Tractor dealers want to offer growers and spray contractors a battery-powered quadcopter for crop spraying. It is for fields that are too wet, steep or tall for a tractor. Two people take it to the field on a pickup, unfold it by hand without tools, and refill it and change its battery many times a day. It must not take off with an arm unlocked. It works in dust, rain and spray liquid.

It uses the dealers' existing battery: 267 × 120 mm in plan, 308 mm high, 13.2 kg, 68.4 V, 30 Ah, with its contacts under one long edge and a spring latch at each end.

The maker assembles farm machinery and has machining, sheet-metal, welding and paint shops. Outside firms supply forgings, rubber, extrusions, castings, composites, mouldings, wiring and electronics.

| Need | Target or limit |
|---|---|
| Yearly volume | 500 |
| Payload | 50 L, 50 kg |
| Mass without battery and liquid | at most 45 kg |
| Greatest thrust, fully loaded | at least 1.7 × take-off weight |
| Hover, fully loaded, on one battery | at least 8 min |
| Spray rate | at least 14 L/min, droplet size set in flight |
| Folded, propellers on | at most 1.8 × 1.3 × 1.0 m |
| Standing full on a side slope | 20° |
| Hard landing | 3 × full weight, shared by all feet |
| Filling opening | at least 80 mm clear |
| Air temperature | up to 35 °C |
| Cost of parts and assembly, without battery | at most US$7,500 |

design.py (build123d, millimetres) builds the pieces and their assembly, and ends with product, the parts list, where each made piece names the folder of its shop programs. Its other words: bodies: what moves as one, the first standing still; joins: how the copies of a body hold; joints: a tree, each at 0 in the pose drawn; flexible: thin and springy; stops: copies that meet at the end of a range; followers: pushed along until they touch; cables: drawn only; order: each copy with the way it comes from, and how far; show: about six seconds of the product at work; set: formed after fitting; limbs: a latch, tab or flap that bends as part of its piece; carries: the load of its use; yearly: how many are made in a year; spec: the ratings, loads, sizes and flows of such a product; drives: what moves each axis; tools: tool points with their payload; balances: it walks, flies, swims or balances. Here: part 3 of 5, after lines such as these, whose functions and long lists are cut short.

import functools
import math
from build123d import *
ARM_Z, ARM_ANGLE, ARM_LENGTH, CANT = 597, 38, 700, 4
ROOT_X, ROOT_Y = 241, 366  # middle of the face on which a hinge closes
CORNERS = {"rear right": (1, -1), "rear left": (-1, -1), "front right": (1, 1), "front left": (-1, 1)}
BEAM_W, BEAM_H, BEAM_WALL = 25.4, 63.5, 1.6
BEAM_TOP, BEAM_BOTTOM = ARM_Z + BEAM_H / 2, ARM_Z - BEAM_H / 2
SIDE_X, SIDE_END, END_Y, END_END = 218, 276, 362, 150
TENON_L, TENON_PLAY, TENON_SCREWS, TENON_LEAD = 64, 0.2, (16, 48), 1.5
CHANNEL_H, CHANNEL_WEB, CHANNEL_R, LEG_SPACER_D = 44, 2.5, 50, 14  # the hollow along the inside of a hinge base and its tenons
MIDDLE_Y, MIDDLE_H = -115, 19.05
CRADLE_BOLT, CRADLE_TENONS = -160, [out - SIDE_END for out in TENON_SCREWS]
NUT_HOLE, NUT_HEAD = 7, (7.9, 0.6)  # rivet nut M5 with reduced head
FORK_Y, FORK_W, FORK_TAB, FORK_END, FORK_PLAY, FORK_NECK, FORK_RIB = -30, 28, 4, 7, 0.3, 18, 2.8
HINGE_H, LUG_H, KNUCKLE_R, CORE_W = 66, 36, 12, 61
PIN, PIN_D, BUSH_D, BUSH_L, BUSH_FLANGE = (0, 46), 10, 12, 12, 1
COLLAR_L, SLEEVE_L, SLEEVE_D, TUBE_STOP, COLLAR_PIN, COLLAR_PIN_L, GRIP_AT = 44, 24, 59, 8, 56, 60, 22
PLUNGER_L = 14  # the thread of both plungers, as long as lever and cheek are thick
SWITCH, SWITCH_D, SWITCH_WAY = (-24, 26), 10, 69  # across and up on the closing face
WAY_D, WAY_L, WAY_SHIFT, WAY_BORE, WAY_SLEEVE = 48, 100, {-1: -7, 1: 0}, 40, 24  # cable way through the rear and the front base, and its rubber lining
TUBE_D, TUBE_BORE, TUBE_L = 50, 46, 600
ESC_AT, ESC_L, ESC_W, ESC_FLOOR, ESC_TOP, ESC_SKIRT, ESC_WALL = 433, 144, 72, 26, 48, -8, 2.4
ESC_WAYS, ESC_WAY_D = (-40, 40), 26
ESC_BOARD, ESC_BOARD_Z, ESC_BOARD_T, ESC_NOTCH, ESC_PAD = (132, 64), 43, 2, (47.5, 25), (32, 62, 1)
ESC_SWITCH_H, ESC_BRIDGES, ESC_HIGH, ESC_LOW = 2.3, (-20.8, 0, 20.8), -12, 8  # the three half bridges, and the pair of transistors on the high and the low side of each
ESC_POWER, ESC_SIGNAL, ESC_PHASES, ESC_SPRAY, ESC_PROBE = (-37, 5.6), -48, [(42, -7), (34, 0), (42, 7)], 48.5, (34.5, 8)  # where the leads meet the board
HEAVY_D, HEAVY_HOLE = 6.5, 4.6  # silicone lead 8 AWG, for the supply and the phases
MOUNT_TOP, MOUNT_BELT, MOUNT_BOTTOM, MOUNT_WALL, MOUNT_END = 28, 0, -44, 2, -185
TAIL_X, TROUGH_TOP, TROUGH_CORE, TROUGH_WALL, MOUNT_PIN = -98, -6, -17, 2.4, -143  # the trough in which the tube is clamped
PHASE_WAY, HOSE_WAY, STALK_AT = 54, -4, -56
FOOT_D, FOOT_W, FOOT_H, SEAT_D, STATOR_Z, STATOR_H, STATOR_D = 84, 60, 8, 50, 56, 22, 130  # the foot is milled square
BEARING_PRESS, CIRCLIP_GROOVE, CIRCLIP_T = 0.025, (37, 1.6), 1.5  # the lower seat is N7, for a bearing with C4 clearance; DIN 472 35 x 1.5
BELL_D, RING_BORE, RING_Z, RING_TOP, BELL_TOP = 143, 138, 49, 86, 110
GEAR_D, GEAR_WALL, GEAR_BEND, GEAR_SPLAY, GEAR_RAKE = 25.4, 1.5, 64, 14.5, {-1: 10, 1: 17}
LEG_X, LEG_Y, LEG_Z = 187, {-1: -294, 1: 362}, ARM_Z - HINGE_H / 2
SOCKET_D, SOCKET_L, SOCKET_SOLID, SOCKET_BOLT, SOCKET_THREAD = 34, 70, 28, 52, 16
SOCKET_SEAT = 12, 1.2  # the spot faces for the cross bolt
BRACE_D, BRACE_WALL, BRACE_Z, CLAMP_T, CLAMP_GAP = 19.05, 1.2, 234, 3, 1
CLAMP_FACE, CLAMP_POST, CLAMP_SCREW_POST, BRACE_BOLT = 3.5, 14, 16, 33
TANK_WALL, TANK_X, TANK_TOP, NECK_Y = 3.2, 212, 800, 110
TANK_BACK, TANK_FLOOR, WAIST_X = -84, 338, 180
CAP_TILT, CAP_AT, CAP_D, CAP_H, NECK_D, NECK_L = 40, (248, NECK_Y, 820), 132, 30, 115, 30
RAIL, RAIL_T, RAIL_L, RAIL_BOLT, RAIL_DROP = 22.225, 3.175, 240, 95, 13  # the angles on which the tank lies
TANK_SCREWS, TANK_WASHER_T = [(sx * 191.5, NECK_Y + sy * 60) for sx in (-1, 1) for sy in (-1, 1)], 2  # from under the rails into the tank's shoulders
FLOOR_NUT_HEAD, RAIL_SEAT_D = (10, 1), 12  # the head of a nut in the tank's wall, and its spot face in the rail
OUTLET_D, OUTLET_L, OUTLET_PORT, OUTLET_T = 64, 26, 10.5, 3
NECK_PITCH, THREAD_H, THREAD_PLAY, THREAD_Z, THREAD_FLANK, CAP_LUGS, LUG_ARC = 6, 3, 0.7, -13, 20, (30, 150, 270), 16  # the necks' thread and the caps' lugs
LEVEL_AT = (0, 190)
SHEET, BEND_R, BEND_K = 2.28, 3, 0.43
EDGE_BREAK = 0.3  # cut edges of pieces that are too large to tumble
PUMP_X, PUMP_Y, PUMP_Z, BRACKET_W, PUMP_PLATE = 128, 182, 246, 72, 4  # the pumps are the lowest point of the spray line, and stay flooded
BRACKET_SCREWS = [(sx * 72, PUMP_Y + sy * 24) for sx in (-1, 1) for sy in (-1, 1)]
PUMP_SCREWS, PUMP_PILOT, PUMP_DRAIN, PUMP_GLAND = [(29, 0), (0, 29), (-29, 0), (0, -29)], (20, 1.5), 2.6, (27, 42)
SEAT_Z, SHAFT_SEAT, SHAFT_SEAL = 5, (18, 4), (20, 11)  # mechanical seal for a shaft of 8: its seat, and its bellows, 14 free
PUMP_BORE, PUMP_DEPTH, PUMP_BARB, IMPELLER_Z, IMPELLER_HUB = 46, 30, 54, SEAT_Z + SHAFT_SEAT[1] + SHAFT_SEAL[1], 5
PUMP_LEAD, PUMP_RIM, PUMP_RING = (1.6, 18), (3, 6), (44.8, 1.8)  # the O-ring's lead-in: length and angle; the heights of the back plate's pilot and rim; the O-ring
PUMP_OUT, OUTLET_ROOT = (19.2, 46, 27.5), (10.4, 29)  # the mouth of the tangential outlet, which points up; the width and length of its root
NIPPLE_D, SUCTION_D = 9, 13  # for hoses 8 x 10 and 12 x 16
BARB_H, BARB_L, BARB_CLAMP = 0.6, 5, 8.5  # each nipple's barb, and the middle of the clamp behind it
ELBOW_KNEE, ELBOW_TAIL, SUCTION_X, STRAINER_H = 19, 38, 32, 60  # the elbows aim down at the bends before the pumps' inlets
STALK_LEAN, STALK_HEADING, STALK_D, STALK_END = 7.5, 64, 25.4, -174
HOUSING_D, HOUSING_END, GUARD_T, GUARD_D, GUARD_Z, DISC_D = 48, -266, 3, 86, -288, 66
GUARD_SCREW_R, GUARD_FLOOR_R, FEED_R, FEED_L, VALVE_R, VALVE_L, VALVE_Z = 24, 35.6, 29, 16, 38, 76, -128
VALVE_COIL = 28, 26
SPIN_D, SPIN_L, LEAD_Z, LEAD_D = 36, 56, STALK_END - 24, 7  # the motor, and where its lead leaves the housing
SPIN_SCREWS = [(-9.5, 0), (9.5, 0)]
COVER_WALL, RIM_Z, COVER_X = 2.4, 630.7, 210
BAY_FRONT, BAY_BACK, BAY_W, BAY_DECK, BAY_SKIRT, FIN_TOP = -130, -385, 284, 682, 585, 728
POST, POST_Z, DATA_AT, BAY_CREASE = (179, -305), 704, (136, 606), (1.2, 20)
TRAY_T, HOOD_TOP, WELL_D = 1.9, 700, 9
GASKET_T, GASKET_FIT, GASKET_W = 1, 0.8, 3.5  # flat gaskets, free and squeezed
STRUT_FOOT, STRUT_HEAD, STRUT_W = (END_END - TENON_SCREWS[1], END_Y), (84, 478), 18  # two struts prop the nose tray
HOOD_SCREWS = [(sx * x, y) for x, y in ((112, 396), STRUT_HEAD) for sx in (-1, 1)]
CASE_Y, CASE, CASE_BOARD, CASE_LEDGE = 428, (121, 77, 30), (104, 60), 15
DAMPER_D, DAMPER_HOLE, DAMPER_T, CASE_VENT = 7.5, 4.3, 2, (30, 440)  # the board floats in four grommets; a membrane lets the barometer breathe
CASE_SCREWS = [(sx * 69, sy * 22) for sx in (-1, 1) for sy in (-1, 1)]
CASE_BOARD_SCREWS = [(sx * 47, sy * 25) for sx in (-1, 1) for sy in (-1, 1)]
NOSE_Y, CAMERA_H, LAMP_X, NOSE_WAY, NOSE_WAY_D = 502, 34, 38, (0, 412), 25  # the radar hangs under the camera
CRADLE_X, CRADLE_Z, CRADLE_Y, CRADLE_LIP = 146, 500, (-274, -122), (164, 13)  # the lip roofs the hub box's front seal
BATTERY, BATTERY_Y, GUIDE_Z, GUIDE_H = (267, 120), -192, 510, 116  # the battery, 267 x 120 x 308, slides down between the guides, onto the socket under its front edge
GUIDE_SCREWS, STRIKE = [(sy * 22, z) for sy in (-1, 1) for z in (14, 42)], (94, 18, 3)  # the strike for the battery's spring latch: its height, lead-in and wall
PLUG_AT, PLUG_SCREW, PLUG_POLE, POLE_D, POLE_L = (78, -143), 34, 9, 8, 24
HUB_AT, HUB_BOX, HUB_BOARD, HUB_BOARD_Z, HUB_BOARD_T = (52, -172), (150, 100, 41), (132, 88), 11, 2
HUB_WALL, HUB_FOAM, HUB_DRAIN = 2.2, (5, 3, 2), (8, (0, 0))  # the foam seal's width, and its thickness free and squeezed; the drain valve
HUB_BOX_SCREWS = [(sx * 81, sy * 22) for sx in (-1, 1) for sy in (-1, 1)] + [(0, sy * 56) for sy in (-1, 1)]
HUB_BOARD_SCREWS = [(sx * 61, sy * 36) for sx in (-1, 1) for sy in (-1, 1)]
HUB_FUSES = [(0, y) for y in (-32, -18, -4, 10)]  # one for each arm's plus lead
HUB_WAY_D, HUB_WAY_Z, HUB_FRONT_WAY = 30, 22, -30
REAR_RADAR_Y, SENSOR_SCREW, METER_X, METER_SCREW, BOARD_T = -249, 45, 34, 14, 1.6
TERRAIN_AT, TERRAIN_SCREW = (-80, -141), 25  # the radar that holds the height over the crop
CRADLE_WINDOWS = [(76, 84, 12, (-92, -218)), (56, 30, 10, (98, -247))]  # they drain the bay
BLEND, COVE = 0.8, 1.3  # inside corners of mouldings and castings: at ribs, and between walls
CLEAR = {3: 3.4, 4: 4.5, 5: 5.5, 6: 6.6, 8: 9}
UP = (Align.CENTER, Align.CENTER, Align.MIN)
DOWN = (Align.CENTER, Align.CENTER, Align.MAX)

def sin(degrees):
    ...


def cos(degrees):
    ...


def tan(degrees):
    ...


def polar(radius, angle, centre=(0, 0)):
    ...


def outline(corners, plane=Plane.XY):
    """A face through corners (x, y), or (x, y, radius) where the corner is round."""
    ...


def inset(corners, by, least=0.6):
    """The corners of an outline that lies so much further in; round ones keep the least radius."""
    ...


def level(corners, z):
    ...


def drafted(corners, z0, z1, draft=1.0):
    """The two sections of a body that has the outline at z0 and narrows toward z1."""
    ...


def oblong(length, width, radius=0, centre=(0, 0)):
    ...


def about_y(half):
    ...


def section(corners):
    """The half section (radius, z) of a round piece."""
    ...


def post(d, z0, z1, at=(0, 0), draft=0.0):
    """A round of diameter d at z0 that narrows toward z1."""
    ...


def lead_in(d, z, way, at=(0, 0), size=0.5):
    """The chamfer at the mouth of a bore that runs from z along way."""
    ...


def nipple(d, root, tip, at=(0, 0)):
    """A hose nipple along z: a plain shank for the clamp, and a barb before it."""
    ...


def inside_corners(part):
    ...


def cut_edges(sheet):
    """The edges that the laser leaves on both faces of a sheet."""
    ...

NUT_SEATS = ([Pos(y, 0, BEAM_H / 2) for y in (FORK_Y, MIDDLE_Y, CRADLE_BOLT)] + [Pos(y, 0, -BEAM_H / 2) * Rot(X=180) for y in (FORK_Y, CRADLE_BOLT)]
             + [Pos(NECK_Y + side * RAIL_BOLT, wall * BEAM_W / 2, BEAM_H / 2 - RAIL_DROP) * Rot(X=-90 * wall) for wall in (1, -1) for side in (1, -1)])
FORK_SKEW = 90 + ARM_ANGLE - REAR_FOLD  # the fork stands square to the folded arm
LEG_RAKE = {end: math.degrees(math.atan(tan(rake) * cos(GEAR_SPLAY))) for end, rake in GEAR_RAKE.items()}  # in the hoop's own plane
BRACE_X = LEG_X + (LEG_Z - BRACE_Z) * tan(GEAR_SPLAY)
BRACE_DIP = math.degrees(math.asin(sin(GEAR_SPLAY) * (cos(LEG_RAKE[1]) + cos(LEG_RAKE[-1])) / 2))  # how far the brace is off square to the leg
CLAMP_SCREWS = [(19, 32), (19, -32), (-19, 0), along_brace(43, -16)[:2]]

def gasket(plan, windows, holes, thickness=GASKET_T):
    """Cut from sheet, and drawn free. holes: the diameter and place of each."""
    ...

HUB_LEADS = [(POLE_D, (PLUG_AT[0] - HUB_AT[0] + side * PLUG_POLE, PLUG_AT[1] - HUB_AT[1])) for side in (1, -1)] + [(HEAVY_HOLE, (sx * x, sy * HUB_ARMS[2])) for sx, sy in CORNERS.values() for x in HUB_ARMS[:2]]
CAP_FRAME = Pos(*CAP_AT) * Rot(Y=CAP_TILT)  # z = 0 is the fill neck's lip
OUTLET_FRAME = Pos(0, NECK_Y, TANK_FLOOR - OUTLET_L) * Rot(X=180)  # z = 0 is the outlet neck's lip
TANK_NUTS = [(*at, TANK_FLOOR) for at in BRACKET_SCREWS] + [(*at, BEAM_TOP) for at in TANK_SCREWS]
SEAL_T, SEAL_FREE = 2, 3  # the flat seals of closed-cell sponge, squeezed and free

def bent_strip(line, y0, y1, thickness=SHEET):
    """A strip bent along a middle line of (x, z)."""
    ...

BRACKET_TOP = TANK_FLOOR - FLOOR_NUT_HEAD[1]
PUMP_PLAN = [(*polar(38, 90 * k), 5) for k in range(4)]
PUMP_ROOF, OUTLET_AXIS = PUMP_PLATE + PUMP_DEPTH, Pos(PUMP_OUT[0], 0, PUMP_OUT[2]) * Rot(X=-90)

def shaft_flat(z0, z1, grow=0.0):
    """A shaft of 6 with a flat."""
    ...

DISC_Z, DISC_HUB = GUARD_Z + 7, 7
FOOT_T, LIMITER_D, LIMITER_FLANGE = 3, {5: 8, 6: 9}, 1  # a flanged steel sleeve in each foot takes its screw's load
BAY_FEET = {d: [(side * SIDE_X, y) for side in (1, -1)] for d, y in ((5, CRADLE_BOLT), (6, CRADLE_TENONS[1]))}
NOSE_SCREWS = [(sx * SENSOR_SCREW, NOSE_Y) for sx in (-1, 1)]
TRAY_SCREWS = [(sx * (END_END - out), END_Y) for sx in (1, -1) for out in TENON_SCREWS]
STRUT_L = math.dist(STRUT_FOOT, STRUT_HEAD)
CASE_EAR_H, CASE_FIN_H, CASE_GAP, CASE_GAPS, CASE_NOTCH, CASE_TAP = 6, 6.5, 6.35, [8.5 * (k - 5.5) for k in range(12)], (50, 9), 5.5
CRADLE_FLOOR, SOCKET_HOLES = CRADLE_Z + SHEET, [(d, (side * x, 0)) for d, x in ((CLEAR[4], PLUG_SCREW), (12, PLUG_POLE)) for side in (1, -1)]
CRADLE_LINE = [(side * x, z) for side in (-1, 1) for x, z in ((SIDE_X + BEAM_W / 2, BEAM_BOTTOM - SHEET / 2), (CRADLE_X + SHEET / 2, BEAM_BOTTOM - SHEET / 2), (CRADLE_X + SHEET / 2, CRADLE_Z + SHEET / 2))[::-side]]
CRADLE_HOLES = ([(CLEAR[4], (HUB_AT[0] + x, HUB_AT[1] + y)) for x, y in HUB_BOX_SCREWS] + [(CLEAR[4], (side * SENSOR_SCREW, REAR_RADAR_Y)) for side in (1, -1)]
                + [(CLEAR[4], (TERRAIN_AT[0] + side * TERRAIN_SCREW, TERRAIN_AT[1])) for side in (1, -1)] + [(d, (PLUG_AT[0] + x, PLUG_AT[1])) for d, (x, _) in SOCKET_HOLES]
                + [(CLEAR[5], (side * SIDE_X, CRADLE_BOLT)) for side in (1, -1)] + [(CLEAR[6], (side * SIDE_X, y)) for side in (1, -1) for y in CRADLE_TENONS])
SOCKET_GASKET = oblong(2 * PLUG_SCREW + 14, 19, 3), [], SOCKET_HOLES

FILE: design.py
CRADLE_LIP_PLAN = [(HUB_AT[0] + side * CRADLE_LIP[0] / 2, CRADLE_Y[1] + out, 6 * bool(out)) for side, out in ((1, 0), (1, CRADLE_LIP[1]), (-1, CRADLE_LIP[1]), (-1, 0))]


def make_socket_gasket():
    return gasket(*SOCKET_GASKET)


def make_battery_cradle():
    with BuildPart() as cradle:
        add(bent_strip(CRADLE_LINE, *CRADLE_Y))
        extrude(level(CRADLE_LIP_PLAN, CRADLE_Z), SHEET)
        extrude([level(oblong(*window), CRADLE_Z) for window in CRADLE_WINDOWS], SHEET, mode=Mode.SUBTRACT)
        chamfer(cut_edges(cradle.part), EDGE_BREAK)
        add([post(d, CRADLE_Z, BEAM_BOTTOM, at) for d, at in CRADLE_HOLES], mode=Mode.SUBTRACT)
        add([Pos(0, BATTERY_Y + y, GUIDE_Z + z) * Rot(Y=90) * post(CLEAR[4], -160, 160) for y, z in GUIDE_SCREWS], mode=Mode.SUBTRACT)
    return cradle.part


def make_battery_guide():
    """A channel with two rails; its cheeks and its foot place the battery. The spring latch in the battery's end rides down three ramps and drops in under the strike."""
    half, rail, (strike, ramp, wall) = BATTERY[1] / 2 + 1, CRADLE_X - BATTERY[0] / 2 - 1, STRIKE
    with BuildPart() as guide:
        extrude(outline([(-half - 3, 0), (half + 3, 0), (half + 3, GUIDE_H), (-half - 3, GUIDE_H)]), 2.6)
        for side in (1, -1):
            loft([level(oblong(t, GUIDE_H - 2 * back, 0, (side * (half + 1.5), GUIDE_H / 2 - back + 0.4 * bool(back))), z) for t, back, z in ((3, 0, 2.6), (2.2, 6, 26))], ruled=True)
            loft([level(oblong(t, GUIDE_H - 2 * back, 0, (side * 38, GUIDE_H / 2 - back + 0.2 * bool(back))), z) for t, back, z in ((2.2, 0, 2.6), (1.8, 8, rail))], ruled=True)
        loft(drafted(oblong(2 * half + 2, 3, 0, (0, 1.5)), 2.6, 24, 1), ruled=True)
        loft(drafted(oblong(76, wall, 0, (0, strike + wall / 2)), 2.6, rail - 0.5, 1), ruled=True)
        for x in (-12, 0, 12):
            loft([level(oblong(t, run, 0, (x, strike + 1 + run / 2)), z) for t, run, z in ((2.2, ramp + wall - 1, 2.6), (1.8, 1, rail - 0.5))], ruled=True)
        fillet([edge for edge in inside_corners(guide.part) if edge.bounding_box().min.Z < 3 and edge.center().Y > 1], COVE)
        with Locations(GUIDE_SCREWS):
            Hole(CLEAR[4] / 2)
    return guide.part


def hub_ways():
    """The three cable holes, by the way that they face."""
    turns = {"+X": Rot(Y=90), "-X": Rot(Y=-90), "+Y": Pos(HUB_FRONT_WAY, 0) * Rot(X=-90)}
    return {way: Pos(Z=HUB_WAY_Z) * turn * post(HUB_WAY_D, 30, 120) for way, turn in turns.items()}

def make_hub_box():
    """The distribution board's tub, which is screwed under the cradle; z = 0 is its underside. Its six bosses stand proud of the rim, and set the foam seal's squeeze."""
    length, width, height = HUB_BOX
    plan, (drain, drain_at) = oblong(length, width, 8), HUB_DRAIN
    with BuildPart() as box:
        loft(drafted(plan, height, 0, 1.5), ruled=True)
        for x, y in HUB_BOX_SCREWS:
            add([post(9, height, z, (x, y), 1.5) for z in (height - 13, height + HUB_FOAM[2])])
            loft(drafted(oblong(7, 3, 0, (x - math.copysign(5, x), y)) if x else oblong(3, 7, 0, (x, y - math.copysign(5, y))), height, height - 12, 1.5), ruled=True)
            add(post(3.4, height + HUB_FOAM[2], height - 13, (x, y), 0.5), mode=Mode.SUBTRACT)
        loft(drafted(inset(plan, HUB_WALL), height, HUB_WALL, 1.5), ruled=True, mode=Mode.SUBTRACT)
        for at in HUB_BOARD_SCREWS:
            add(post(6.6, HUB_WALL, HUB_BOARD_Z, at, 1))
            add(post(2.5, HUB_BOARD_Z, 1.6, at, 0.6), mode=Mode.SUBTRACT)
        add([*hub_ways().values(), post(drain, 0, HUB_WALL, drain_at)], mode=Mode.SUBTRACT)
        fillet(inside_corners(box.part), BLEND)
    return box.part


HUB_GASKET = inset(oblong(*HUB_BOX[:2], 8), (HUB_WALL - HUB_FOAM[0]) / 2), [inset(oblong(*HUB_BOX[:2], 8), (HUB_WALL + HUB_FOAM[0]) / 2)], [], HUB_FOAM[1]


def make_hub_gasket():
    return gasket(*HUB_GASKET)  # closed-cell EPDM, with an adhesive back


# ---------------------------------------------------------------- bought parts, modelled simply

HEADS = {"ISO7380": {3: (5.7, 1.65, 2), 4: (7.6, 2.2, 2.5), 5: (9.5, 2.75, 3), 6: (10.5, 3.3, 4), 8: (14, 4.4, 5)},
         "ISO4762": {4: (7, 4, 3), 5: (8.5, 5, 4), 6: (10, 6, 5)}, "TAPPING": {2.9: (5.5, 2.4, 2), 3.5: (6.6, 2.9, 2.4), 4.2: (8, 3.5, 3)}}
NUTS = {"ISO10511": {4: (7, 3.2, 5), 5: (8, 4.7, 6.2), 8: (13, 6.8, 9.2)}, "ISO4035": {8: (13, 4, 4), 12: (18, 6, 6)}}


def hexagon(across, z0, z1):
    return Solid.extrude(level([polar(across / 2 / cos(30), 60 * k) for k in range(6)], z0), (0, 0, z1 - z0))


def make_screw(kind, d, length):
    head, height, key = HEADS[kind][d]
    tip = [(0.35, -length), (d / 2, 0.8 * d - length)] if kind == "TAPPING" else [(0.4 * d, -length), (d / 2, 0.1 * d - length)]
    crown = [(head / 2, 0.15 * height), (0.42 * head, 0.62 * height, height), (0.24 * head, height)] if kind == "ISO7380" else [(head / 2, height, 0.1 * d)]
    with BuildPart() as screw:
        revolve(section([(0, -length), *tip, (d / 2, 0), (head / 2, 0), *crown, (0, height)]))
        add(hexagon(key, 0.45 * height, height), mode=Mode.SUBTRACT)
    return screw.part


def make_nut(kind, d):
    across, height, over_all = NUTS[kind][d]
    with BuildPart() as nut:
        add([hexagon(across, 0, height), post(0.92 * across, 0, over_all)])
        Hole(d / 2)
    return nut.part


def make_ring(bore, outside, height):
    with BuildPart() as ring:
        Cylinder(outside / 2, height, align=UP)
        Hole(bore / 2)
    return ring.part


def make_round(*steps):
    """A round unit from steps (diameter, from z, to z)."""
    with BuildPart() as unit:
        add([post(*step) for step in steps])
    return unit.part


def make_wave_spring(bore, outside, sheet, high):
    """Three waves between two faces so far apart, drawn 0.2 into each."""
    def rim(d):
        return Edge.make_spline([(*polar(d / 2, angle), (high + 0.4 - sheet) / 2 * (1 + cos(3 * angle)) - 0.2) for angle in range(0, 360, 10)], periodic=True)

    with BuildPart() as spring:
        extrude(Face.make_surface_from_curves(rim(bore), rim(outside)), sheet, (0, 0, 1))
    return spring.part


def make_sleeve(length, over):
    """A rubber lining whose mouths are rounded, so much larger than the cable way; it lies below z = 0."""
    r, lip = (WAY_D + over) / 2, (WAY_D - WAY_BORE) / 2 - 0.3
    with BuildPart() as sleeve:
        revolve(section([(r, 0), (WAY_BORE / 2, 0, lip), (WAY_BORE / 2, -length, lip), (r, -length)]))
    return sleeve.part


def make_e_clip(groove, outside, thickness):
    with BuildPart() as clip:
        add(make_ring(groove, outside, thickness))
        extrude(outline([(0, 0.42 * groove), (0, -0.42 * groove), (outside, -0.55 * outside), (outside, 0.55 * outside)]), thickness, mode=Mode.SUBTRACT)
    return clip.part


def make_hinge_bush():
    with BuildPart() as bush:
        add([post(18, 0, BUSH_FLANGE), post(BUSH_D, 0, BUSH_FLANGE - BUSH_L)])
        Hole(PIN_D / 2)
    return bush.part


def make_grommet(hole, ways, panel=2, lip=3):
    """ways: the diameter and place of each lead's hole."""
    with BuildPart() as grommet:
        add([post(hole + 2 * lip, 0, 2), post(hole, -panel, 0), post(hole + 2 * lip, -panel - 2, -panel)])
        add([post(d, -panel - 2, 2, at) for d, at in ways], mode=Mode.SUBTRACT)
    return grommet.part


# Diameter and place, across and up, of the leads in an arm's root, and in the hub box's side and front
ARM_WAYS = {end: [(HEAVY_D, (8, 9)), (HEAVY_D, (-8, 9)), (4, (8, -9)), last] for end, last in ((-1, (10, (-10, -10))), (1, (3, (-9, -11))))}
SIDE_WAYS = [(d, (side * across, up)) for side in (1, -1) for d, across, up in ((HEAVY_D, 3.8, 4), (HEAVY_D, 3.8, -4), (4, 9.8, 0))] + [(3, (0, 10))]
FRONT_WAYS = {"right pump": (5, (-7, -5)), "left pump": (5, (7, -5)), "level switch": (3, (0, -7)), "flow meter": (4, (0, 7)), "flight board": (6, (6, 3)), "rear radar": (4, (-7, 4)), "terrain radar": (4, (-1, 0))}
# The same in the floor of a controller's tray, and in the flight case's wall
SUPPLY_WAYS = [(HEAVY_D, (ESC_POWER[0] - ESC_WAYS[0], side * ESC_POWER[1])) for side in (1, -1)] + [(4, (ESC_SIGNAL - ESC_WAYS[0], 0))]
PHASE_WAYS, SPRAY_WAY = [(d, (x - ESC_WAYS[1], y)) for d, (x, y) in [(HEAVY_D, at) for at in ESC_PHASES] + [(3, ESC_PROBE)]], (5, (ESC_SPRAY - ESC_WAYS[1], 0))
CASE_WAYS, CASE_WAY_Z = [(6, -6)] + [(3, x) for x in (-21, -17, -13, 6, 13, 21)], 636


def make_tray_grommet(ways):
    """It seals a controller's floor round the leads, and lines the hole in the carbon tube."""
    with BuildPart() as grommet:
        add([post(ESC_WAY_D + 4, 0, 1.5), post(ESC_WAY_D + 1, 0, -9.5)])
        add([post(d, -10, 2, at) for d, at in ways], mode=Mode.SUBTRACT)
    return grommet.part


def make_case_grommet():
    """It fills the notch in the flight case's wall; y = 0 is the wall's middle."""
    (width, height), wall = CASE_NOTCH, (CASE[1] - CASE_BOARD[1] - 10) / 2
    with BuildPart() as grommet:
        Box(width + 0.4, wall, height + 0.6, align=UP)
        with GridLocations(0, wall + 1.5, 1, 2):
            Box(width + 4, 1.5, height + 1.5, align=UP)
        add([Pos(x, 0, CASE_WAY_Z - CASE_FRAME.position.Z) * Rot(X=90) * post(d, -5, 5) for d, x in CASE_WAYS], mode=Mode.SUBTRACT)
    return grommet.part


def make_board_damper():
    """z = 0 lies on the ledge."""
    with BuildPart() as damper:
        add([post(DAMPER_D, 0, DAMPER_T), post(DAMPER_HOLE, DAMPER_T, DAMPER_T + BOARD_T), post(DAMPER_D, DAMPER_T + BOARD_T, 2 * DAMPER_T + BOARD_T)])
        Hole(1.55)
    return damper.part


def make_cord_grip(end):
    """A bung in the tube's root: it grips the leads, so that folding draws on their slack and not on the boards."""
    with BuildPart() as grip:
        add(post(TUBE_BORE + 0.6, -8, 8))
        add([post(d, -8, 8, at) for d, at in ARM_WAYS[end]], mode=Mode.SUBTRACT)
    return grip.part


def make_hose_clamp(shank, outside):
    """An ear clamp, which is pinched shut behind the barb. It is drawn in one with the hose's end that it squeezes"""
    with BuildPart() as clamp:
        add(post(outside, -3, 3))
        extrude(outline(oblong(4, 5, 1, (outside / 2 + 0.5, 0))), 3, both=True)
        Hole(shank / 2)
    return clamp.part


def make_line_plug(d):
    """Both halves of a plug in a lead of diameter d."""
    with BuildPart() as plug:
        add([post(d + 2, -22, 22), post(d + 4.5, -14, 14)])
        Hole(d / 2)
    return plug.part


def make_plunger_body(screw, across, d):
    """z = 0 is the end of its thread."""
    with BuildPart() as body:
        add([post(screw, 0, PLUNGER_L), hexagon(across, PLUNGER_L, PLUNGER_L + 2)])
        Hole(d / 2)
    return body.part


def make_plunger_pin(d, lift, knob):
    """Drawn with its pin out."""
    r, tip, seat = d / 2 - 0.02, 0.4 - lift, PLUNGER_L + 2
    with BuildPart() as pin:
        revolve(section([(0, tip), (r - 0.4, tip), (r, tip + 0.4), (r, seat), (knob / 2 - 3, seat), (knob / 2 - 3, seat + 4, 1), (knob / 2, seat + 5), (knob / 2, seat + 8, 1.5), (0, seat + 8)]))
    return pin.part


def make_o_ring(middle, cord):
    with BuildPart() as ring:
        Torus(middle / 2, cord / 2)
    return ring.part


def make_bore_circlip():
    """Drawn sprung into its groove; it thins toward its two lugs."""
    r, back, lug, gap, eye = CIRCLIP_GROOVE[0] / 2, 3.4, 5.4, 6.8, 2.5
    eyes = [polar(r - lug + eye, side * 22 - 90) for side in (1, -1)]
    with BuildPart() as clip:
        with BuildSketch():
            Circle(r)
            with Locations((0, -0.2 * back)):
                Circle(r - 0.8 * back, mode=Mode.SUBTRACT)
            with Locations(eyes):
                Circle(eye)
            Rectangle(gap + 0.4, 2 * r, align=(Align.CENTER, Align.MAX), mode=Mode.SUBTRACT)
            with Locations(eyes):
                Circle(eye / 2, mode=Mode.SUBTRACT)
        extrude(amount=CIRCLIP_T)
    return clip.part


def arm_tube(hand):
    """Roll-wrapped carbon tube, bought cut and drilled"""
    with BuildPart() as tube:
        add(Rot(Y=90) * post(TUBE_D, TUBE_STOP, TUBE_STOP + TUBE_L))
        add(Rot(Y=90) * post(TUBE_BORE, 0, ARM_LENGTH), mode=Mode.SUBTRACT)
        add([post(6.05, -30, 30, (COLLAR_PIN, 0)), post(8, -30, -20, (ESC_AT, 0))] + [post(ESC_WAY_D, 15, 30, (ESC_AT + x, 0)) for x in ESC_WAYS], mode=Mode.SUBTRACT)
        add(Pos(ARM_LENGTH + MOUNT_PIN, 0) * Rot(X=90 + hand * CANT) * post(6.1, -30, 30), mode=Mode.SUBTRACT)
    return tube.part


def make_motor_stator():
    """A spider, a yoke and 24 wound teeth."""
    with BuildPart() as stator:
        with BuildSketch(Plane.XY.offset(STATOR_Z)):
            Circle(STATOR_D / 2)
            Circle(STATOR_D / 2 - 2, mode=Mode.SUBTRACT)
            with PolarLocations(STATOR_D / 2, 24, 7.5):
                Rectangle(8, 2.5, mode=Mode.SUBTRACT)
            with PolarLocations(54, 24):
                Rectangle(20, 6)
            Circle(45)
            Circle(40, mode=Mode.SUBTRACT)
            with PolarLocations(34, 6):
                Rectangle(14, 5)
            Circle(SEAT_D / 2 + 4)
            Circle(SEAT_D / 2, mode=Mode.SUBTRACT)
        extrude(amount=STATOR_H)
        with Locations((0, 0, STATOR_Z + STATOR_H / 2)), PolarLocations(54, 24):
            Box(16, 11.4, STATOR_H + 9)
    return stator.part


def make_magnet_ring():
    """A steel ring with 28 magnets."""
    with BuildPart() as ring:
        with Locations((0, 0, RING_Z)):
            add(make_ring(RING_BORE, BELL_D, RING_TOP - RING_Z))
        with Locations((0, 0, STATOR_Z + STATOR_H / 2)), PolarLocations(STATOR_D / 2 + 2.8, 28):
            Box(4.2, 12, STATOR_H)
    return ring.part


def make_pump_motor():
    with BuildPart() as motor:
        extrude(level(PUMP_PLAN, -SHEET - 3), 3)
        add([post(PUMP_PILOT[0], -SHEET, PUMP_PILOT[1]), post(42, -SHEET, -52), Pos(Z=-PUMP_GLAND[1]) * Rot(Z=-45) * Rot(Y=90) * post(12, 0, PUMP_GLAND[0])])
        add([post(4, 0, -8, at) for at in PUMP_SCREWS] + [post(8.1, PUMP_PILOT[1], -45)], mode=Mode.SUBTRACT)
    return motor.part


def make_pump_shaft():
    with BuildPart() as shaft:
        add([post(8, -45, IMPELLER_Z), shaft_flat(IMPELLER_Z, IMPELLER_Z + IMPELLER_HUB - 0.5), post(4, IMPELLER_Z, IMPELLER_Z + IMPELLER_HUB + 6.4)])
    return shaft.part


def make_spinner_motor():
    with BuildPart() as motor:
        add([post(SPIN_D, HOUSING_END, HOUSING_END + SPIN_L), post(10, HOUSING_END, HOUSING_END - GUARD_T)])
        add([post(8.1, HOUSING_END - GUARD_T, HOUSING_END + 40)] + [post(3, HOUSING_END, HOUSING_END + 7, at) for at in SPIN_SCREWS], mode=Mode.SUBTRACT)
    return motor.part


def make_spinner_shaft():
    with BuildPart() as shaft:
        add([post(8, HOUSING_END + 40, DISC_Z + DISC_HUB), shaft_flat(DISC_Z + DISC_HUB, DISC_Z + 0.6), post(5, DISC_Z + 0.6, DISC_Z - 7)])
    return shaft.part


def make_spray_valve():
    """It opens before its pump starts, so that the tank's head drives the air out of the line, and shuts against drips."""
    (coil, length), half = VALVE_COIL, VALVE_L / 2
    with BuildPart() as valve:
        add([post(STALK_D + 5, -7, 7), post(17, -24, 24, (VALVE_R, 0)), Pos(VALVE_R, 0) * Rot(Y=90) * post(coil, 4, 4 + length), Rot(Y=90) * post(12, 0, VALVE_R + 5)])
        add([nipple(NIPPLE_D, way * 20, way * half, (VALVE_R, 0)) for way in (1, -1)])
        add([post(STALK_D, -8, 8), post(6, -half, half, (VALVE_R, 0))], mode=Mode.SUBTRACT)
        extrude(outline(oblong(20, 2, 0, (-10, 0))), 8, both=True, mode=Mode.SUBTRACT)
    return valve.part


OUTLET_UNDER, SUCTION_RUN = TANK_FLOOR - OUTLET_L - SEAL_T - OUTLET_T, (SUCTION_X - OUTLET_PORT, PUMP_Y - NECK_Y)
ELBOW_AXIS = Pos(Z=ELBOW_KNEE) * Rot(Y=math.degrees(math.atan2(math.hypot(*SUCTION_RUN), OUTLET_UNDER - ELBOW_KNEE - PUMP_Z)))


def make_outlet_elbow():
    """Its tail comes off with a union nut, and stays in the hose."""
    with BuildPart() as elbow:
        add([post(13, -9, 0), hexagon(16, 0, 3), post(14, 0, ELBOW_KNEE + 4), ELBOW_AXIS * post(19, 11, 23), ELBOW_AXIS * nipple(SUCTION_D, -2, ELBOW_TAIL)])
        add([post(9.6, -9, ELBOW_KNEE + 2), ELBOW_AXIS * post(9.4, 0, ELBOW_TAIL)], mode=Mode.SUBTRACT)
    return elbow.part


def make_strainer():
    """A basket that stands in the outlet neck; its rim lies inside the outlet's seal. The mesh in its windows is left out"""
    r = OUTLET_D / 2 - 9
    with BuildPart() as basket:
        revolve(section([(r - 1.6, SEAL_T), (r + 3, SEAL_T), (r + 3, 0), (r, 0), (r - 1, -STRAINER_H), (0, -STRAINER_H), (0, 1.6 - STRAINER_H), (r - 2.6, 1.6 - STRAINER_H)]))
        with Locations([(0, 0, 1 - STRAINER_H * share) for share in (0.28, 0.74)]), PolarLocations(r - 2, 6):
            Box(10, 17, STRAINER_H * 0.4, mode=Mode.SUBTRACT)
    return basket.part


def make_elbow_nut():
    with BuildPart() as nut:
        add(hexagon(16, 0, 4))
        Hole(6.5)
    return nut.part


def make_limiter(d):
    with BuildPart() as sleeve:
        add([post(LIMITER_D[d], 0, FOOT_T), post(LIMITER_D[d] + 4, FOOT_T, FOOT_T + LIMITER_FLANGE)])
        Hole(CLEAR[d] / 2)
    return sleeve.part


def make_floor_nut():
    head, height = FLOOR_NUT_HEAD
    with BuildPart() as nut:
        add([post(head, -height, 0), post(7, 0, 14)])
        add(post(5, -height, 12), mode=Mode.SUBTRACT)
    return nut.part


def make_rivet_nut():
    head, height = NUT_HEAD
    with BuildPart() as nut:
        revolve(section([(2.8, 0), (head / 2, 0), (head / 2, -height), (NUT_HOLE / 2, -height), (NUT_HOLE / 2, -12.5), (2.5, -12.5), (2.5, -7), (2.8, -7)]))
    return nut.part


def make_mount_pin():
    with BuildPart() as pin:
        add([post(10, 40.2, 42.6), post(6, -40.2, 40.2), post(5, -41, -40.2), post(6, -43, -41)])
    return pin.part


def make_position_antenna():
    with BuildPart() as antenna:
        revolve(section([(0, -11), (6, -11), (6, 0), (21, 0), (21, 10, 3), (14.5, 14, 2), (14, 58, 5), (0, 58)]))
    return antenna.part


def make_rod_antenna():
    with BuildPart() as antenna:
        revolve(section([(0, 8), (4, 8), (4, 0), (7, 0), (6.5, -18), (5, -22), (4, -108, 3), (0, -108)]))
    return antenna.part


def make_data_antenna():
    """A foot on the wall, z out of it, and a stub that hangs down."""
    with BuildPart() as antenna:
        loft([level(oblong(34, 46, 8, (0, -3)), 0), level(oblong(30, 26, 8, (4, -8)), 42)], ruled=True)
        add([post(8, -7.5, 0), Pos(4, 0, 26) * Rot(X=90) * post(26, 10, 72, draft=3)])
    return antenna.part


def sensor_box(length, depth, height, screw, taper=0):
    """A sealed unit that hangs by two tapped holes in its top."""
    with BuildPart() as unit:
        extrude(outline(about_y([(length / 2, 0), (length / 2, 0.6 * -height, 6), (length / 2 - taper - 1, -height, 8)]), Plane.XZ), depth / 2, both=True)
        add([post(4, 0, -13, (side * screw, 0)) for side in (1, -1)], mode=Mode.SUBTRACT)
    return unit.part


def make_radar():
    return sensor_box(140, 28, 80, SENSOR_SCREW, 12)


def make_terrain_radar():
    return sensor_box(70, 30, 38, TERRAIN_SCREW)


def make_camera_bar():
    """The stub is the antenna of its video transmitter; the radar's screws pass through it."""
    with BuildPart() as unit:
        add(sensor_box(112, 20, CAMERA_H, SENSOR_SCREW))
        add([Pos(x, 0, -18) * Rot(X=-90) * post(d, 0, 15) for x, d in ((0, 20), (-LAMP_X + 8, 18), (LAMP_X - 8, 18))] + [Pos(Z=-14) * Rot(Y=-90) * post(8, 52, 110, draft=1)])
        add([post(CLEAR[4], 0, -CAMERA_H, (side * SENSOR_SCREW, 0)) for side in (1, -1)], mode=Mode.SUBTRACT)
    return unit.part


def meter_ports(side):
    """The tips of one channel's inlet and outlet, z outward."""
    return Pos(side * 10, 0, -59) * Rot(X=180) * Rot(Z=90), Pos(side * 36, 0, -26) * Rot(Y=side * 90)


def make_flow_meter():
    with BuildPart() as unit:
        add(sensor_box(46, 22, 46, METER_SCREW))
        add([at * nipple(NIPPLE_D, -18, 0) for side in (1, -1) for at in meter_ports(side)])
    return unit.part


def make_battery_socket():
    with BuildPart() as unit:
        extrude(outline(oblong(2 * PLUG_SCREW + 14, 16, 3)), 36)
        add([post(d, 0, -length, (side * PLUG_POLE, 0)) for side in (1, -1) for d, length in ((11.6, 6), (POLE_D, POLE_L))])
        add([post(4, 0, 10, (side * PLUG_SCREW, 0)) for side in (1, -1)], mode=Mode.SUBTRACT)
        with Locations((0, 0, 36)), GridLocations(8, 0, 7, 1):
            Box(2, 10, 30, mode=Mode.SUBTRACT)
    return unit.part


def make_pole_contact():
    """It is soldered into the hub board, and takes a pole of the battery socket as the box goes on."""
    with BuildPart() as contact:
        add([post(POLE_D - 0.1, 0, -HUB_BOARD_T - 1), post(POLE_D + 3.5, 0, 22)])
        add([post(POLE_D, 6, 22), lead_in(POLE_D, 22, -1, size=1)], mode=Mode.SUBTRACT)
    return contact.part


def make_arm_fuse():
    """Its two flat feet are soldered to the hub board."""
    with BuildPart() as fuse:
        extrude(outline(oblong(41, 10)), 1.5)
        extrude(outline(oblong(22, 12)), 8)
    return fuse.part


def make_thermal_pad():
    """Drawn free; it is squeezed to 0.7 between the heat sink and the transistors' cooled tops."""
    with BuildPart() as pad:
        with Locations(((ESC_HIGH + ESC_LOW) / 2, 0)):
            Box(*ESC_PAD, align=DOWN)
    return pad.part


# ---------------------------------------------------------------- where each copy stands, and the order of assembly

PLACES, BODIES, JOINS, ORDER, JOINTS, STOPS, DRIVES, CABLES, LIMBS, FOLLOWERS = {}, {"frame": []}, [], [], [], [], [], [], [], []
FLIP, X, Y, Z = Rot(X=180), (1, 0, 0), (0, 1, 0), (0, 0, 1)


def point(frame, *at):
    return [round(v, 3) for v in (frame * Pos(*at)).position]


def way(frame, *along):
    return [round(v, 6) for v in (frame * Pos(*along)).position - frame.position]


def place(piece, at, body="frame"):
    PLACES.setdefault(piece, []).append(at)
    BODIES.setdefault(body, []).append(name := f"{piece}-{len(PLACES[piece])}")
    return name


def put(steps, names, frame, along=Z, travel=100):
    steps.append({"put": names, "from": way(frame, *along), "travel": travel})


def fit(steps, piece, at, body="frame", along=Z, travel=100, join=None):
    """Places one copy, or a list of them, which come in along one of their own axes."""
    places = at if isinstance(at, list) else [at]
    names = [place(piece, frame, body) for frame in places]
    put(steps, names, places[0], along, travel) if steps else steps.append({"put": names})
    JOINS.extend([name, *join] for name in names if join)
    return names if isinstance(at, list) else names[0]


def fit_group(steps, name, group, frame, along=Z, travel=100, lead=None):
    steps.append({"group": name, "steps": group})
    put(steps, ["@" + name], frame, along, travel)
    if lead:
        steps[-1].update(lead=lead, at=point(frame, 0, 0, 0))


def hinge(name, on, moves, frame, along=Z, **more):
    JOINTS.append({"name": name, "type": "hinge", "on": on, "moves": moves, "at": point(frame, 0, 0, 0), "axis": way(frame, *along), **more})


def stop(joint, at, *between):
    STOPS.append({"joint": joint, "at": round(at, 2), "between": list(between)})


def arm_frame(sx, sy):
    return Pos(sx * ROOT_X, sy * ROOT_Y, ARM_Z) * Rot(Z=math.degrees(math.atan2(sy * sin(ARM_ANGLE), sx * cos(ARM_ANGLE))))


def hinge_frame(sx, sy):
    return arm_frame(sx, sy) * Rot(X=90 - 90 * sx)


def fork_frame(sx):
    return Location(Plane((sx * SIDE_X, FORK_Y, ARM_Z), x_dir=(sx * cos(FORK_SKEW), -sin(FORK_SKEW), 0), z_dir=(-sx * sin(FORK_SKEW), -cos(FORK_SKEW), 0)))


def switch_frame(sx, sy):
    return arm_frame(sx, sy) * Pos(0, sx * SWITCH[0], SWITCH[1])


def mount_frame(sx, sy):
    return arm_frame(sx, sy) * Pos(ARM_LENGTH, 0) * Rot(X=CANT * sx * sy)


def stalk_frame(sx):
    return mount_frame(sx, -1) * Pos(STALK_AT, 0, MOUNT_BOTTOM) * Rot(Z=sx * (180 - STALK_HEADING)) * Rot(Y=-STALK_LEAN)


def atomizer_frame(sx):
    return stalk_frame(sx) * Rot(Z=sx * (STALK_HEADING + 115))


def pump_frame(sx):
    return Location(Plane((sx * PUMP_X, PUMP_Y, PUMP_Z), x_dir=(0, -sx, 0), z_dir=(-sx, 0, 0)))


def elbow_frame(sx):
    """Under the outlet plate, z down, x along the elbow's tail."""
    return Location(Plane((sx * OUTLET_PORT, NECK_Y, OUTLET_UNDER), x_dir=(sx * SUCTION_RUN[0], SUCTION_RUN[1], 0), z_dir=(0, 0, -1)))


WORLD, BASES, FORKS = Location(), {}, {}
HUB_FRAME = Pos(*HUB_AT, CRADLE_Z - HUB_FOAM[2] - HUB_BOX[2])
CASE_FRAME = Pos(0, CASE_Y, BEAM_TOP + TRAY_T + GASKET_FIT)
SQUEEZED = Pos(Z=-(GASKET_T + GASKET_FIT) / 2)  # a gasket under a face
METER_FRAME = Pos(METER_X, MIDDLE_Y, BEAM_TOP)


def build_frame():
    """Both ends are made up first, then joined by the side beams."""
    ends = {-1: ORDER, 1: []}
    for sy, steps in ends.items():
        beam = fit(steps, "End beam", Pos(0, sy * END_Y, ARM_Z))
        for sx in (1, -1):
            base = BASES[sx, sy] = fit(steps, "Front hinge base" if sy > 0 else "Rear hinge base", hinge_frame(sx, sy), along=(cos(ARM_ANGLE), -sy * sin(ARM_ANGLE), 0), travel=TENON_L + 10, join=(beam, "glue"))
            for turn in (WORLD, FLIP):
                fit(steps, "Hinge bush", hinge_frame(sx, sy) * Pos(*PIN) * turn * Pos(Z=LUG_H / 2), travel=30, join=(base, "press"))
            fit(steps, "Lock switch", switch_frame(sx, sy) * Pos(-0.5, 0) * Rot(Y=90), travel=70, join=(base, "glue"))
            fit(steps, "Cable sleeve", hinge_frame(sx, sy) * Pos(-0.2, WAY_SHIFT[sy]) * Rot(Y=90), travel=70, join=(base, "glue"))
    for sx in (1, -1):
        steps, at = [], Pos(sx * SIDE_X, 0, ARM_Z) * Rot(Z=90)
        beam = fit(steps, "Side beam", at)
        JOINS.extend([BASES[sx, sy], beam, "glue"] for sy in ends)
        for seat in NUT_SEATS:
            if sx * seat.position.Y > -1:
                fit(steps, "Rivet nut M5", at * seat, travel=20, join=(beam, "crimp"))
        fit_group(ORDER, "right beam" if sx > 0 else "left beam", steps, at, X, TENON_L + 10)
    fit_group(ORDER, "front end", ends[1], WORLD, Y, TENON_L + 10)
    # The tenons' other screws come with the cradle, the surround, the nose tray and its struts
    tenons = [(sx * x, sy * y) for sx, sy in CORNERS.values() for out in TENON_SCREWS for x, y in ((SIDE_X, SIDE_END - out), (END_END - out, END_Y))]
    fit(ORDER, "Screw M6x10", [Pos(x, y, BEAM_BOTTOM) * FLIP for x, y in tenons if y not in CRADLE_TENONS and (abs(x), y) != STRUT_FOOT], travel=20)
    fit(ORDER, "Screw M6x10", [Pos(x, y, BEAM_TOP) for x, y in tenons if y not in (END_Y, CRADLE_TENONS[1])], travel=20)
    fit(ORDER, "Middle beam", Pos(0, MIDDLE_Y, BEAM_TOP + MIDDLE_H / 2))
    fit(ORDER, "Screw M5x14", [Pos(sx * SIDE_X, MIDDLE_Y, BEAM_TOP + BEAM_WALL) for sx in (1, -1)], travel=40)
    for sx in (1, -1):
        wall = Location(Plane((sx * (SIDE_X - BEAM_W / 2), NECK_Y, BEAM_TOP), x_dir=(0, -sx, 0), z_dir=(-sx, 0, 0))) * Rot(Z=180)
        fit(ORDER, "Tank rail", wall, travel=20)
        fit(ORDER, "Screw M5x16", [wall * Pos(side * RAIL_BOLT, RAIL_DROP, RAIL_T) for side in (1, -1)], travel=30)
    meter = fit(ORDER, "Flow meter", METER_FRAME, along=(0, 0, -1))
    for sx in (1, -1):
        for at in meter_ports(sx):
            fit(ORDER, "Hose clamp", METER_FRAME * at * Pos(Z=-BARB_CLAMP), travel=14, join=(meter, "clamp"))
    fit(ORDER, "Screw M4x10", [METER_FRAME * Pos(side * METER_SCREW, 0, BEAM_WALL) for side in (1, -1)], travel=40)
    for sx in (1, -1):
        FORKS[sx] = fit(ORDER, "Arm fork", fork_frame(sx), along=(cos(FORK_SKEW), 0, -sin(FORK_SKEW)), travel=40)
    for turn in (WORLD, FLIP):
        fit(ORDER, "Screw M5x20", [Pos(sx * SIDE_X, FORK_Y, ARM_Z) * turn * Pos(Z=BEAM_H / 2 + FORK_PLAY + FORK_TAB) for sx in (1, -1)], travel=30)


def build_gear():
    legs, seat = {}, SOCKET_D / 2 - SOCKET_SEAT[1]
    for sx in (1, -1):
        steps, up, out = [], Vector(-sx * sin(GEAR_SPLAY), 0, cos(GEAR_SPLAY)), Vector(sx * cos(GEAR_SPLAY), 0, sin(GEAR_SPLAY))
        fit(steps, "Gear hoop", Location(Plane((sx * LEG_X, 0, LEG_Z), x_dir=Y, z_dir=out * sx)))
        for sy in (1, -1):
            legs[sx, sy] = up * cos(LEG_RAKE[sy]) - Vector(0, sy * sin(LEG_RAKE[sy]), 0)
            top = Location(Plane((sx * LEG_X, LEG_Y[sy], LEG_Z), x_dir=out, z_dir=legs[sx, sy]))
            fit(steps, f"{'Front' if sy > 0 else 'Rear'} {'right' if sx > 0 else 'left'} leg socket", top, travel=60)
            fit(steps, "Screw M5x40", top * Pos(seat, 0, -SOCKET_BOLT) * Rot(Y=90), travel=50)
            fit(steps, "Lock nut M5", top * Pos(-seat, 0, -SOCKET_BOLT) * Rot(Y=-90), travel=20)
        fit_group(ORDER, "right gear" if sx > 0 else "left gear", steps, FLIP, travel=40)
        for sy in (1, -1):
            fit(ORDER, "Leg spacer", Pos(sx * LEG_X, LEG_Y[sy], ARM_Z - CHANNEL_H / 2), along=(-sx * cos(45), -sy * cos(45), 0) if sy > 0 else (-sx, 0, 0), travel=40)
        fit(ORDER, "Screw M8x80", [Pos(sx * LEG_X, LEG_Y[sy], LEG_Z + HINGE_H) for sy in (1, -1)])
    for sy in (1, -1):
        y = LEG_Y[sy] + sy * (LEG_Z - BRACE_Z) * tan(GEAR_RAKE[sy])
        brace = fit(ORDER, "Gear brace", Pos(0, y, BRACE_Z) * Rot(X=sy * GEAR_RAKE[sy]), along=(0, sy, 0), travel=60)
        for sx in (1, -1):
            leg, inward = legs[sx, sy], Vector(-sx, 0, 0)
            across = (inward - leg * inward.dot(leg)).normalized()
            tee = Location(Plane((sx * BRACE_X, y, BRACE_Z), x_dir=across, z_dir=across.cross(leg))) * Rot(Z=(math.degrees(math.asin(inward.dot(leg))) - BRACE_DIP) / 2)
            for piece, frame in (("Brace clamp A", tee * FLIP), ("Brace clamp B", tee)):
                half = fit(ORDER, piece, frame, travel=30, join=(brace, "clamp"))
                JOINS.append([half, f"Gear hoop-{1 if sx > 0 else 2}", "clamp"])
            fit(ORDER, "Tapping screw 3.5x19", [tee * Pos(*at, CLAMP_FACE) for at in CLAMP_SCREWS], travel=25)
            bolt = tee * Pos(*polar(BRACE_BOLT, BRACE_DIP))
            fit(ORDER, "Screw M4x35", bolt * Pos(Z=CLAMP_POST), travel=40)
            fit(ORDER, "Lock nut M4", bolt * FLIP * Pos(Z=CLAMP_POST), travel=20)

def build_bay():
    cradle, hub, board_steps, rim = [], [], [], []
    sheet = fit(cradle, "Battery cradle", WORLD)
    fit(cradle, "Hub gasket", Pos(*HUB_AT, CRADLE_Z - HUB_FOAM[1]), along=(0, 0, -1), travel=20, join=(sheet, "glue"))
    fit(cradle, "Socket gasket", Pos(*PLUG_AT, CRADLE_FLOOR + GASKET_FIT) * SQUEEZED)
    fit(cradle, "Battery socket", Pos(*PLUG_AT, CRADLE_FLOOR + GASKET_FIT))
    fit(cradle, "Screw M4x10", [Pos(PLUG_AT[0] + side * PLUG_SCREW, PLUG_AT[1], CRADLE_Z) * FLIP for side in (1, -1)], travel=20)
    fit(cradle, "Radar", Pos(0, REAR_RADAR_Y, CRADLE_Z), along=(0, 0, -1))
    fit(cradle, "Screw M4x10", [Pos(side * SENSOR_SCREW, REAR_RADAR_Y, CRADLE_FLOOR) for side in (1, -1)], travel=20)
    fit(cradle, "Terrain radar", Pos(*TERRAIN_AT, CRADLE_Z), along=(0, 0, -1))
    fit(cradle, "Screw M4x10", [Pos(TERRAIN_AT[0] + side * TERRAIN_SCREW, TERRAIN_AT[1], CRADLE_FLOOR) for side in (1, -1)], travel=20)
    box = fit(hub, "Hub box", HUB_FRAME)
    fit(hub, "Drain valve", HUB_FRAME * Pos(*HUB_DRAIN[1]) * FLIP, travel=15, join=(box, "snap"))
    plate, poles = fit(board_steps, "Hub board", HUB_FRAME * Pos(Z=HUB_BOARD_Z)), [HUB_FRAME * Pos(*at, HUB_BOARD_Z + HUB_BOARD_T) for _, at in HUB_LEADS[:2]]
    fit(board_steps, "Pole contact", poles, travel=10, join=(plate, "solder"))
    fit(board_steps, "Arm fuse", [HUB_FRAME * Pos(*at, HUB_BOARD_Z + HUB_BOARD_T) for at in HUB_FUSES], travel=10, join=(plate, "solder"))
    fit_group(hub, "hub board", board_steps, WORLD)
    fit(hub, "Tapping screw 2.9x9.5", [HUB_FRAME * Pos(*at, HUB_BOARD_Z + HUB_BOARD_T) for at in HUB_BOARD_SCREWS], travel=50)
    lean = (HUB_BOX[2] - HUB_WAY_Z) * tan(1.5) + 0.1
    for piece, x, y, heading in (("Side", HUB_BOX[0] / 2 - lean, 0, 0), ("Side", lean - HUB_BOX[0] / 2, 0, 180), ("Front", HUB_FRONT_WAY, HUB_BOX[1] / 2 - lean, 90)):
        fit(hub, f"{piece} grommet", HUB_FRAME * Pos(x, y, HUB_WAY_Z) * Rot(Z=heading) * Rot(Y=91.5) * Rot(Z=90), travel=15, join=(box, "snap"))
    fit_group(cradle, "hub", hub, FLIP, travel=40)
    fit(cradle, "Tapping screw 4.2x16", [Pos(HUB_AT[0] + x, HUB_AT[1] + y, CRADLE_FLOOR) for x, y in HUB_BOX_SCREWS], travel=20)
    for sx in (1, -1):
        wall = Location(Plane((sx * CRADLE_X, BATTERY_Y, GUIDE_Z), x_dir=(0, -sx, 0), z_dir=(-sx, 0, 0)))
        fit(cradle, "Battery guide", wall, along=Y, travel=120)
        fit(cradle, "Screw M4x12", [wall * Pos(*at, 2.6) for at in GUIDE_SCREWS], travel=40)
        fit(cradle, "Lock nut M4", [wall * Pos(*at, -SHEET) * FLIP for at in GUIDE_SCREWS], travel=20)
    fit_group(ORDER, "cradle", cradle, FLIP, travel=80)
    fit(ORDER, "Screw M6x12", [Pos(side * SIDE_X, y, BEAM_BOTTOM - SHEET) * FLIP for side in (1, -1) for y in CRADLE_TENONS], travel=20)
    fit(rim, "Bay surround", WORLD)
    fit(rim, "Position antenna", [Pos(side * POST[0], POST[1], POST_Z) for side in (1, -1)], travel=30)
    fit(rim, "Thin nut M12", [Pos(side * POST[0], POST[1], POST_Z - COVER_WALL) * FLIP for side in (1, -1)])
    wall = Pos(DATA_AT[0], BAY_BACK + 0.08, DATA_AT[1]) * Rot(X=90)
    fit(rim, "Data antenna", wall, travel=20)
    fit(rim, "Thin nut M8", wall * Pos(Z=-2.16) * FLIP, travel=20)
    fit_group(ORDER, "surround", rim, WORLD, travel=120)
    for d, screw in ((6, "Screw M6x12"), (5, "Screw M5x16")):
        fit(ORDER, f"Sleeve M{d}", [Pos(*at, BEAM_TOP) for at in BAY_FEET[d]], travel=20)
        fit(ORDER, screw, [Pos(*at, BEAM_TOP + FOOT_T + LIMITER_FLANGE) for at in BAY_FEET[d]])
    fit(ORDER, "Screw M5x16", [Pos(*at, BEAM_BOTTOM - SHEET) * FLIP for at in BAY_FEET[5]], travel=20)


def build_nose():
    tray, case, board_steps, top = [], [], [], BEAM_TOP + TRAY_T
    floor = fit(tray, "Nose tray", Pos(Z=BEAM_TOP))
    fit(tray, "Nose grommet", Pos(*NOSE_WAY, top), travel=15, join=(floor, "snap"))
    fit(tray, "Vent membrane", Pos(*CASE_VENT, BEAM_TOP) * FLIP, travel=15, join=(floor, "glue"))
    fit(tray, "Case gasket", CASE_FRAME * SQUEEZED, travel=20)
    lid = fit(case, "Flight case", CASE_FRAME)
    ledges = [CASE_FRAME * Pos(*at, CASE_LEDGE) * FLIP for at in CASE_BOARD_SCREWS]
    plate = fit(board_steps, "Flight board", CASE_FRAME * Pos(Z=CASE_LEDGE - DAMPER_T) * FLIP)
    fit(board_steps, "Board damper", ledges, travel=10, join=(plate, "snap"))
    fit_group(case, "flight board", board_steps, FLIP, travel=30)
    fit(case, "Screw M3x10", [at * Pos(Z=2 * DAMPER_T + BOARD_T) for at in ledges], travel=30)
    fit(case, "Case grommet", CASE_FRAME * Pos(0, -(CASE[1] + CASE_BOARD[1] + 10) / 4), along=(0, 0, -1), travel=15, join=(lid, "press"))
    fit_group(tray, "flight controller", case, WORLD, travel=30)
    fit(tray, "Screw M4x10", [Pos(x, CASE_Y + y, BEAM_TOP) * FLIP for x, y in CASE_SCREWS], travel=20)
    fit(tray, "Camera and lamps", Pos(0, NOSE_Y, BEAM_TOP), along=(0, 0, -1))
    fit(tray, "Radar", Pos(0, NOSE_Y, BEAM_TOP - CAMERA_H), along=(0, 0, -1))
    fit(tray, "Screw M4x45", [Pos(*at, top) for at in NOSE_SCREWS], travel=60)
    fit_group(ORDER, "nose", tray, WORLD)
    fit(ORDER, "Screw M6x12", [Pos(*at, top) for at in TRAY_SCREWS], travel=20)
    for sx in (1, -1):
        foot = Pos(sx * STRUT_FOOT[0], STRUT_FOOT[1], BEAM_BOTTOM)
        fit(ORDER, "Nose strut", foot * Rot(Z=90 + sx * math.degrees(math.asin((STRUT_FOOT[0] - STRUT_HEAD[0]) / STRUT_L))), along=(0, 0, -1), travel=30)
        fit(ORDER, "Screw M6x12", foot * Pos(Z=-SHEET) * FLIP, travel=20)
    fit(ORDER, "Hood", WORLD)
    fit(ORDER, "Screw M4x16", [Pos(*at, top + COVER_WALL) for at in HOOD_SCREWS])
    fit(ORDER, "Lock nut M4", [Pos(x, y, BEAM_TOP - SHEET * (y == STRUT_HEAD[1])) * FLIP for x, y in HOOD_SCREWS], travel=20)


def build_tank():
    steps, outlet, cap = [], [], []
    tank = fit(steps, "Tank", WORLD)
    fit(steps, "Floor nut", [Pos(at) for at in TANK_NUTS], along=(0, 0, -1), travel=30, join=(tank, "crimp"))
    fit(steps, "Level switch", Pos(*LEVEL_AT, TANK_FLOOR), along=(0, 0, -1), travel=60, join=(tank, "snap"))
    fit(steps, "Pump bracket", WORLD, along=(0, 0, -1))
    fit(steps, "Screw M5x12", [Pos(*at, BRACKET_TOP - SHEET) * FLIP for at in BRACKET_SCREWS], travel=20)
    fit(steps, "Strainer", OUTLET_FRAME, travel=STRAINER_H + 10)
    fit(steps, "Outlet seal", OUTLET_FRAME * Pos(Z=(SEAL_T - SEAL_FREE) / 2), travel=20)
    fit(outlet, "Outlet ring", OUTLET_FRAME)
    fit(outlet, "Outlet plate", OUTLET_FRAME, along=(0, 0, -1), travel=30)
    for sx in (1, -1):
        elbow = fit(outlet, "Outlet elbow", elbow_frame(sx), travel=30)
        fit(outlet, "Elbow nut", OUTLET_FRAME * Pos(sx * OUTLET_PORT, 0, SEAL_T) * Rot(Z=30) * FLIP, travel=40)
        fit(outlet, "Suction clamp", elbow_frame(sx) * ELBOW_AXIS * Pos(Z=ELBOW_TAIL - BARB_CLAMP), travel=14, join=(elbow, "clamp"))
    fit_group(steps, "outlet", outlet, OUTLET_FRAME, travel=24, lead=NECK_PITCH)
    for side, sx in (("right", 1), ("left", -1)):
        at, body, plate = pump_frame(sx), f"{side} impeller", []
        motor, shaft = place("Pump motor", at * Rot(Z=45 * (sx - 1))), place("Pump motor shaft", at, body)
        put(steps, [motor, shaft], at, (0, 0, -1), 40)
        back = fit(plate, "Pump back plate", at)
        fit(plate, "Pump seal seat", at * Pos(Z=SEAT_Z), travel=20, join=(back, "press"))
        fit(plate, "Pump O-ring", at * Pos(Z=PUMP_PLATE + PUMP_RIM[0] + PUMP_RING[1] / 2 + 0.05), travel=20)
        fit_group(steps, f"{side} back plate", plate, at, travel=36)
        fit(steps, "Pump shaft seal", at * Pos(Z=IMPELLER_Z - SHAFT_SEAL[1]), body, travel=26, join=(shaft, "press"))
        fit(steps, "Pump impeller", at, body, travel=14)
        fit(steps, "Lock nut M4", at * Pos(Z=IMPELLER_Z + IMPELLER_HUB), body, travel=10)
        housing = fit(steps, "Pump housing", at, travel=32)
        fit(steps, "Tapping screw 3.5x19", [at * Pos(*xy, -SHEET - 3) * FLIP for xy in PUMP_SCREWS], travel=70)
        for piece, tip in (("Suction clamp", Pos(Z=PUMP_BARB)), ("Hose clamp", OUTLET_AXIS * Pos(Z=PUMP_OUT[1]))):
            fit(steps, piece, at * tip * Pos(Z=-BARB_CLAMP), travel=14, join=(housing, "clamp"))
        hinge(f"{side} pump", "frame", body, at)
        DRIVES.append({"joint": f"{side} pump", "by": [motor, shaft], "rated": 0.18, "peak": 0.35, "speed": 78000})
    fit_group(ORDER, "tank", steps, WORLD, travel=460)
    for piece, z in (("Washer M5", 0), ("Screw M5x16", TANK_WASHER_T)):
        fit(ORDER, piece, [Pos(*at, BEAM_TOP - RAIL_T - z) * FLIP for at in TANK_SCREWS], travel=30)
    lid = fit(cap, "Fill cap", CAP_FRAME, "fill cap")
    fit(cap, "Fill seal", CAP_FRAME * Pos(Z=SEAL_T - SEAL_FREE), "fill cap", (0, 0, -1), 40, (lid, "press"))
    fit(cap, "Vent valve", CAP_FRAME * Pos(Z=SEAL_T + 3), "fill cap", travel=20, join=(lid, "snap"))
    fit_group(ORDER, "fill cap", cap, CAP_FRAME, travel=30, lead=NECK_PITCH)
    JOINTS.append({"name": "fill cap", "type": "screw", "on": "frame", "moves": "fill cap", "at": list(CAP_AT), "axis": way(CAP_FRAME, *Z), "pitch": NECK_PITCH, "range": [0, 1800], "comes_out": True})
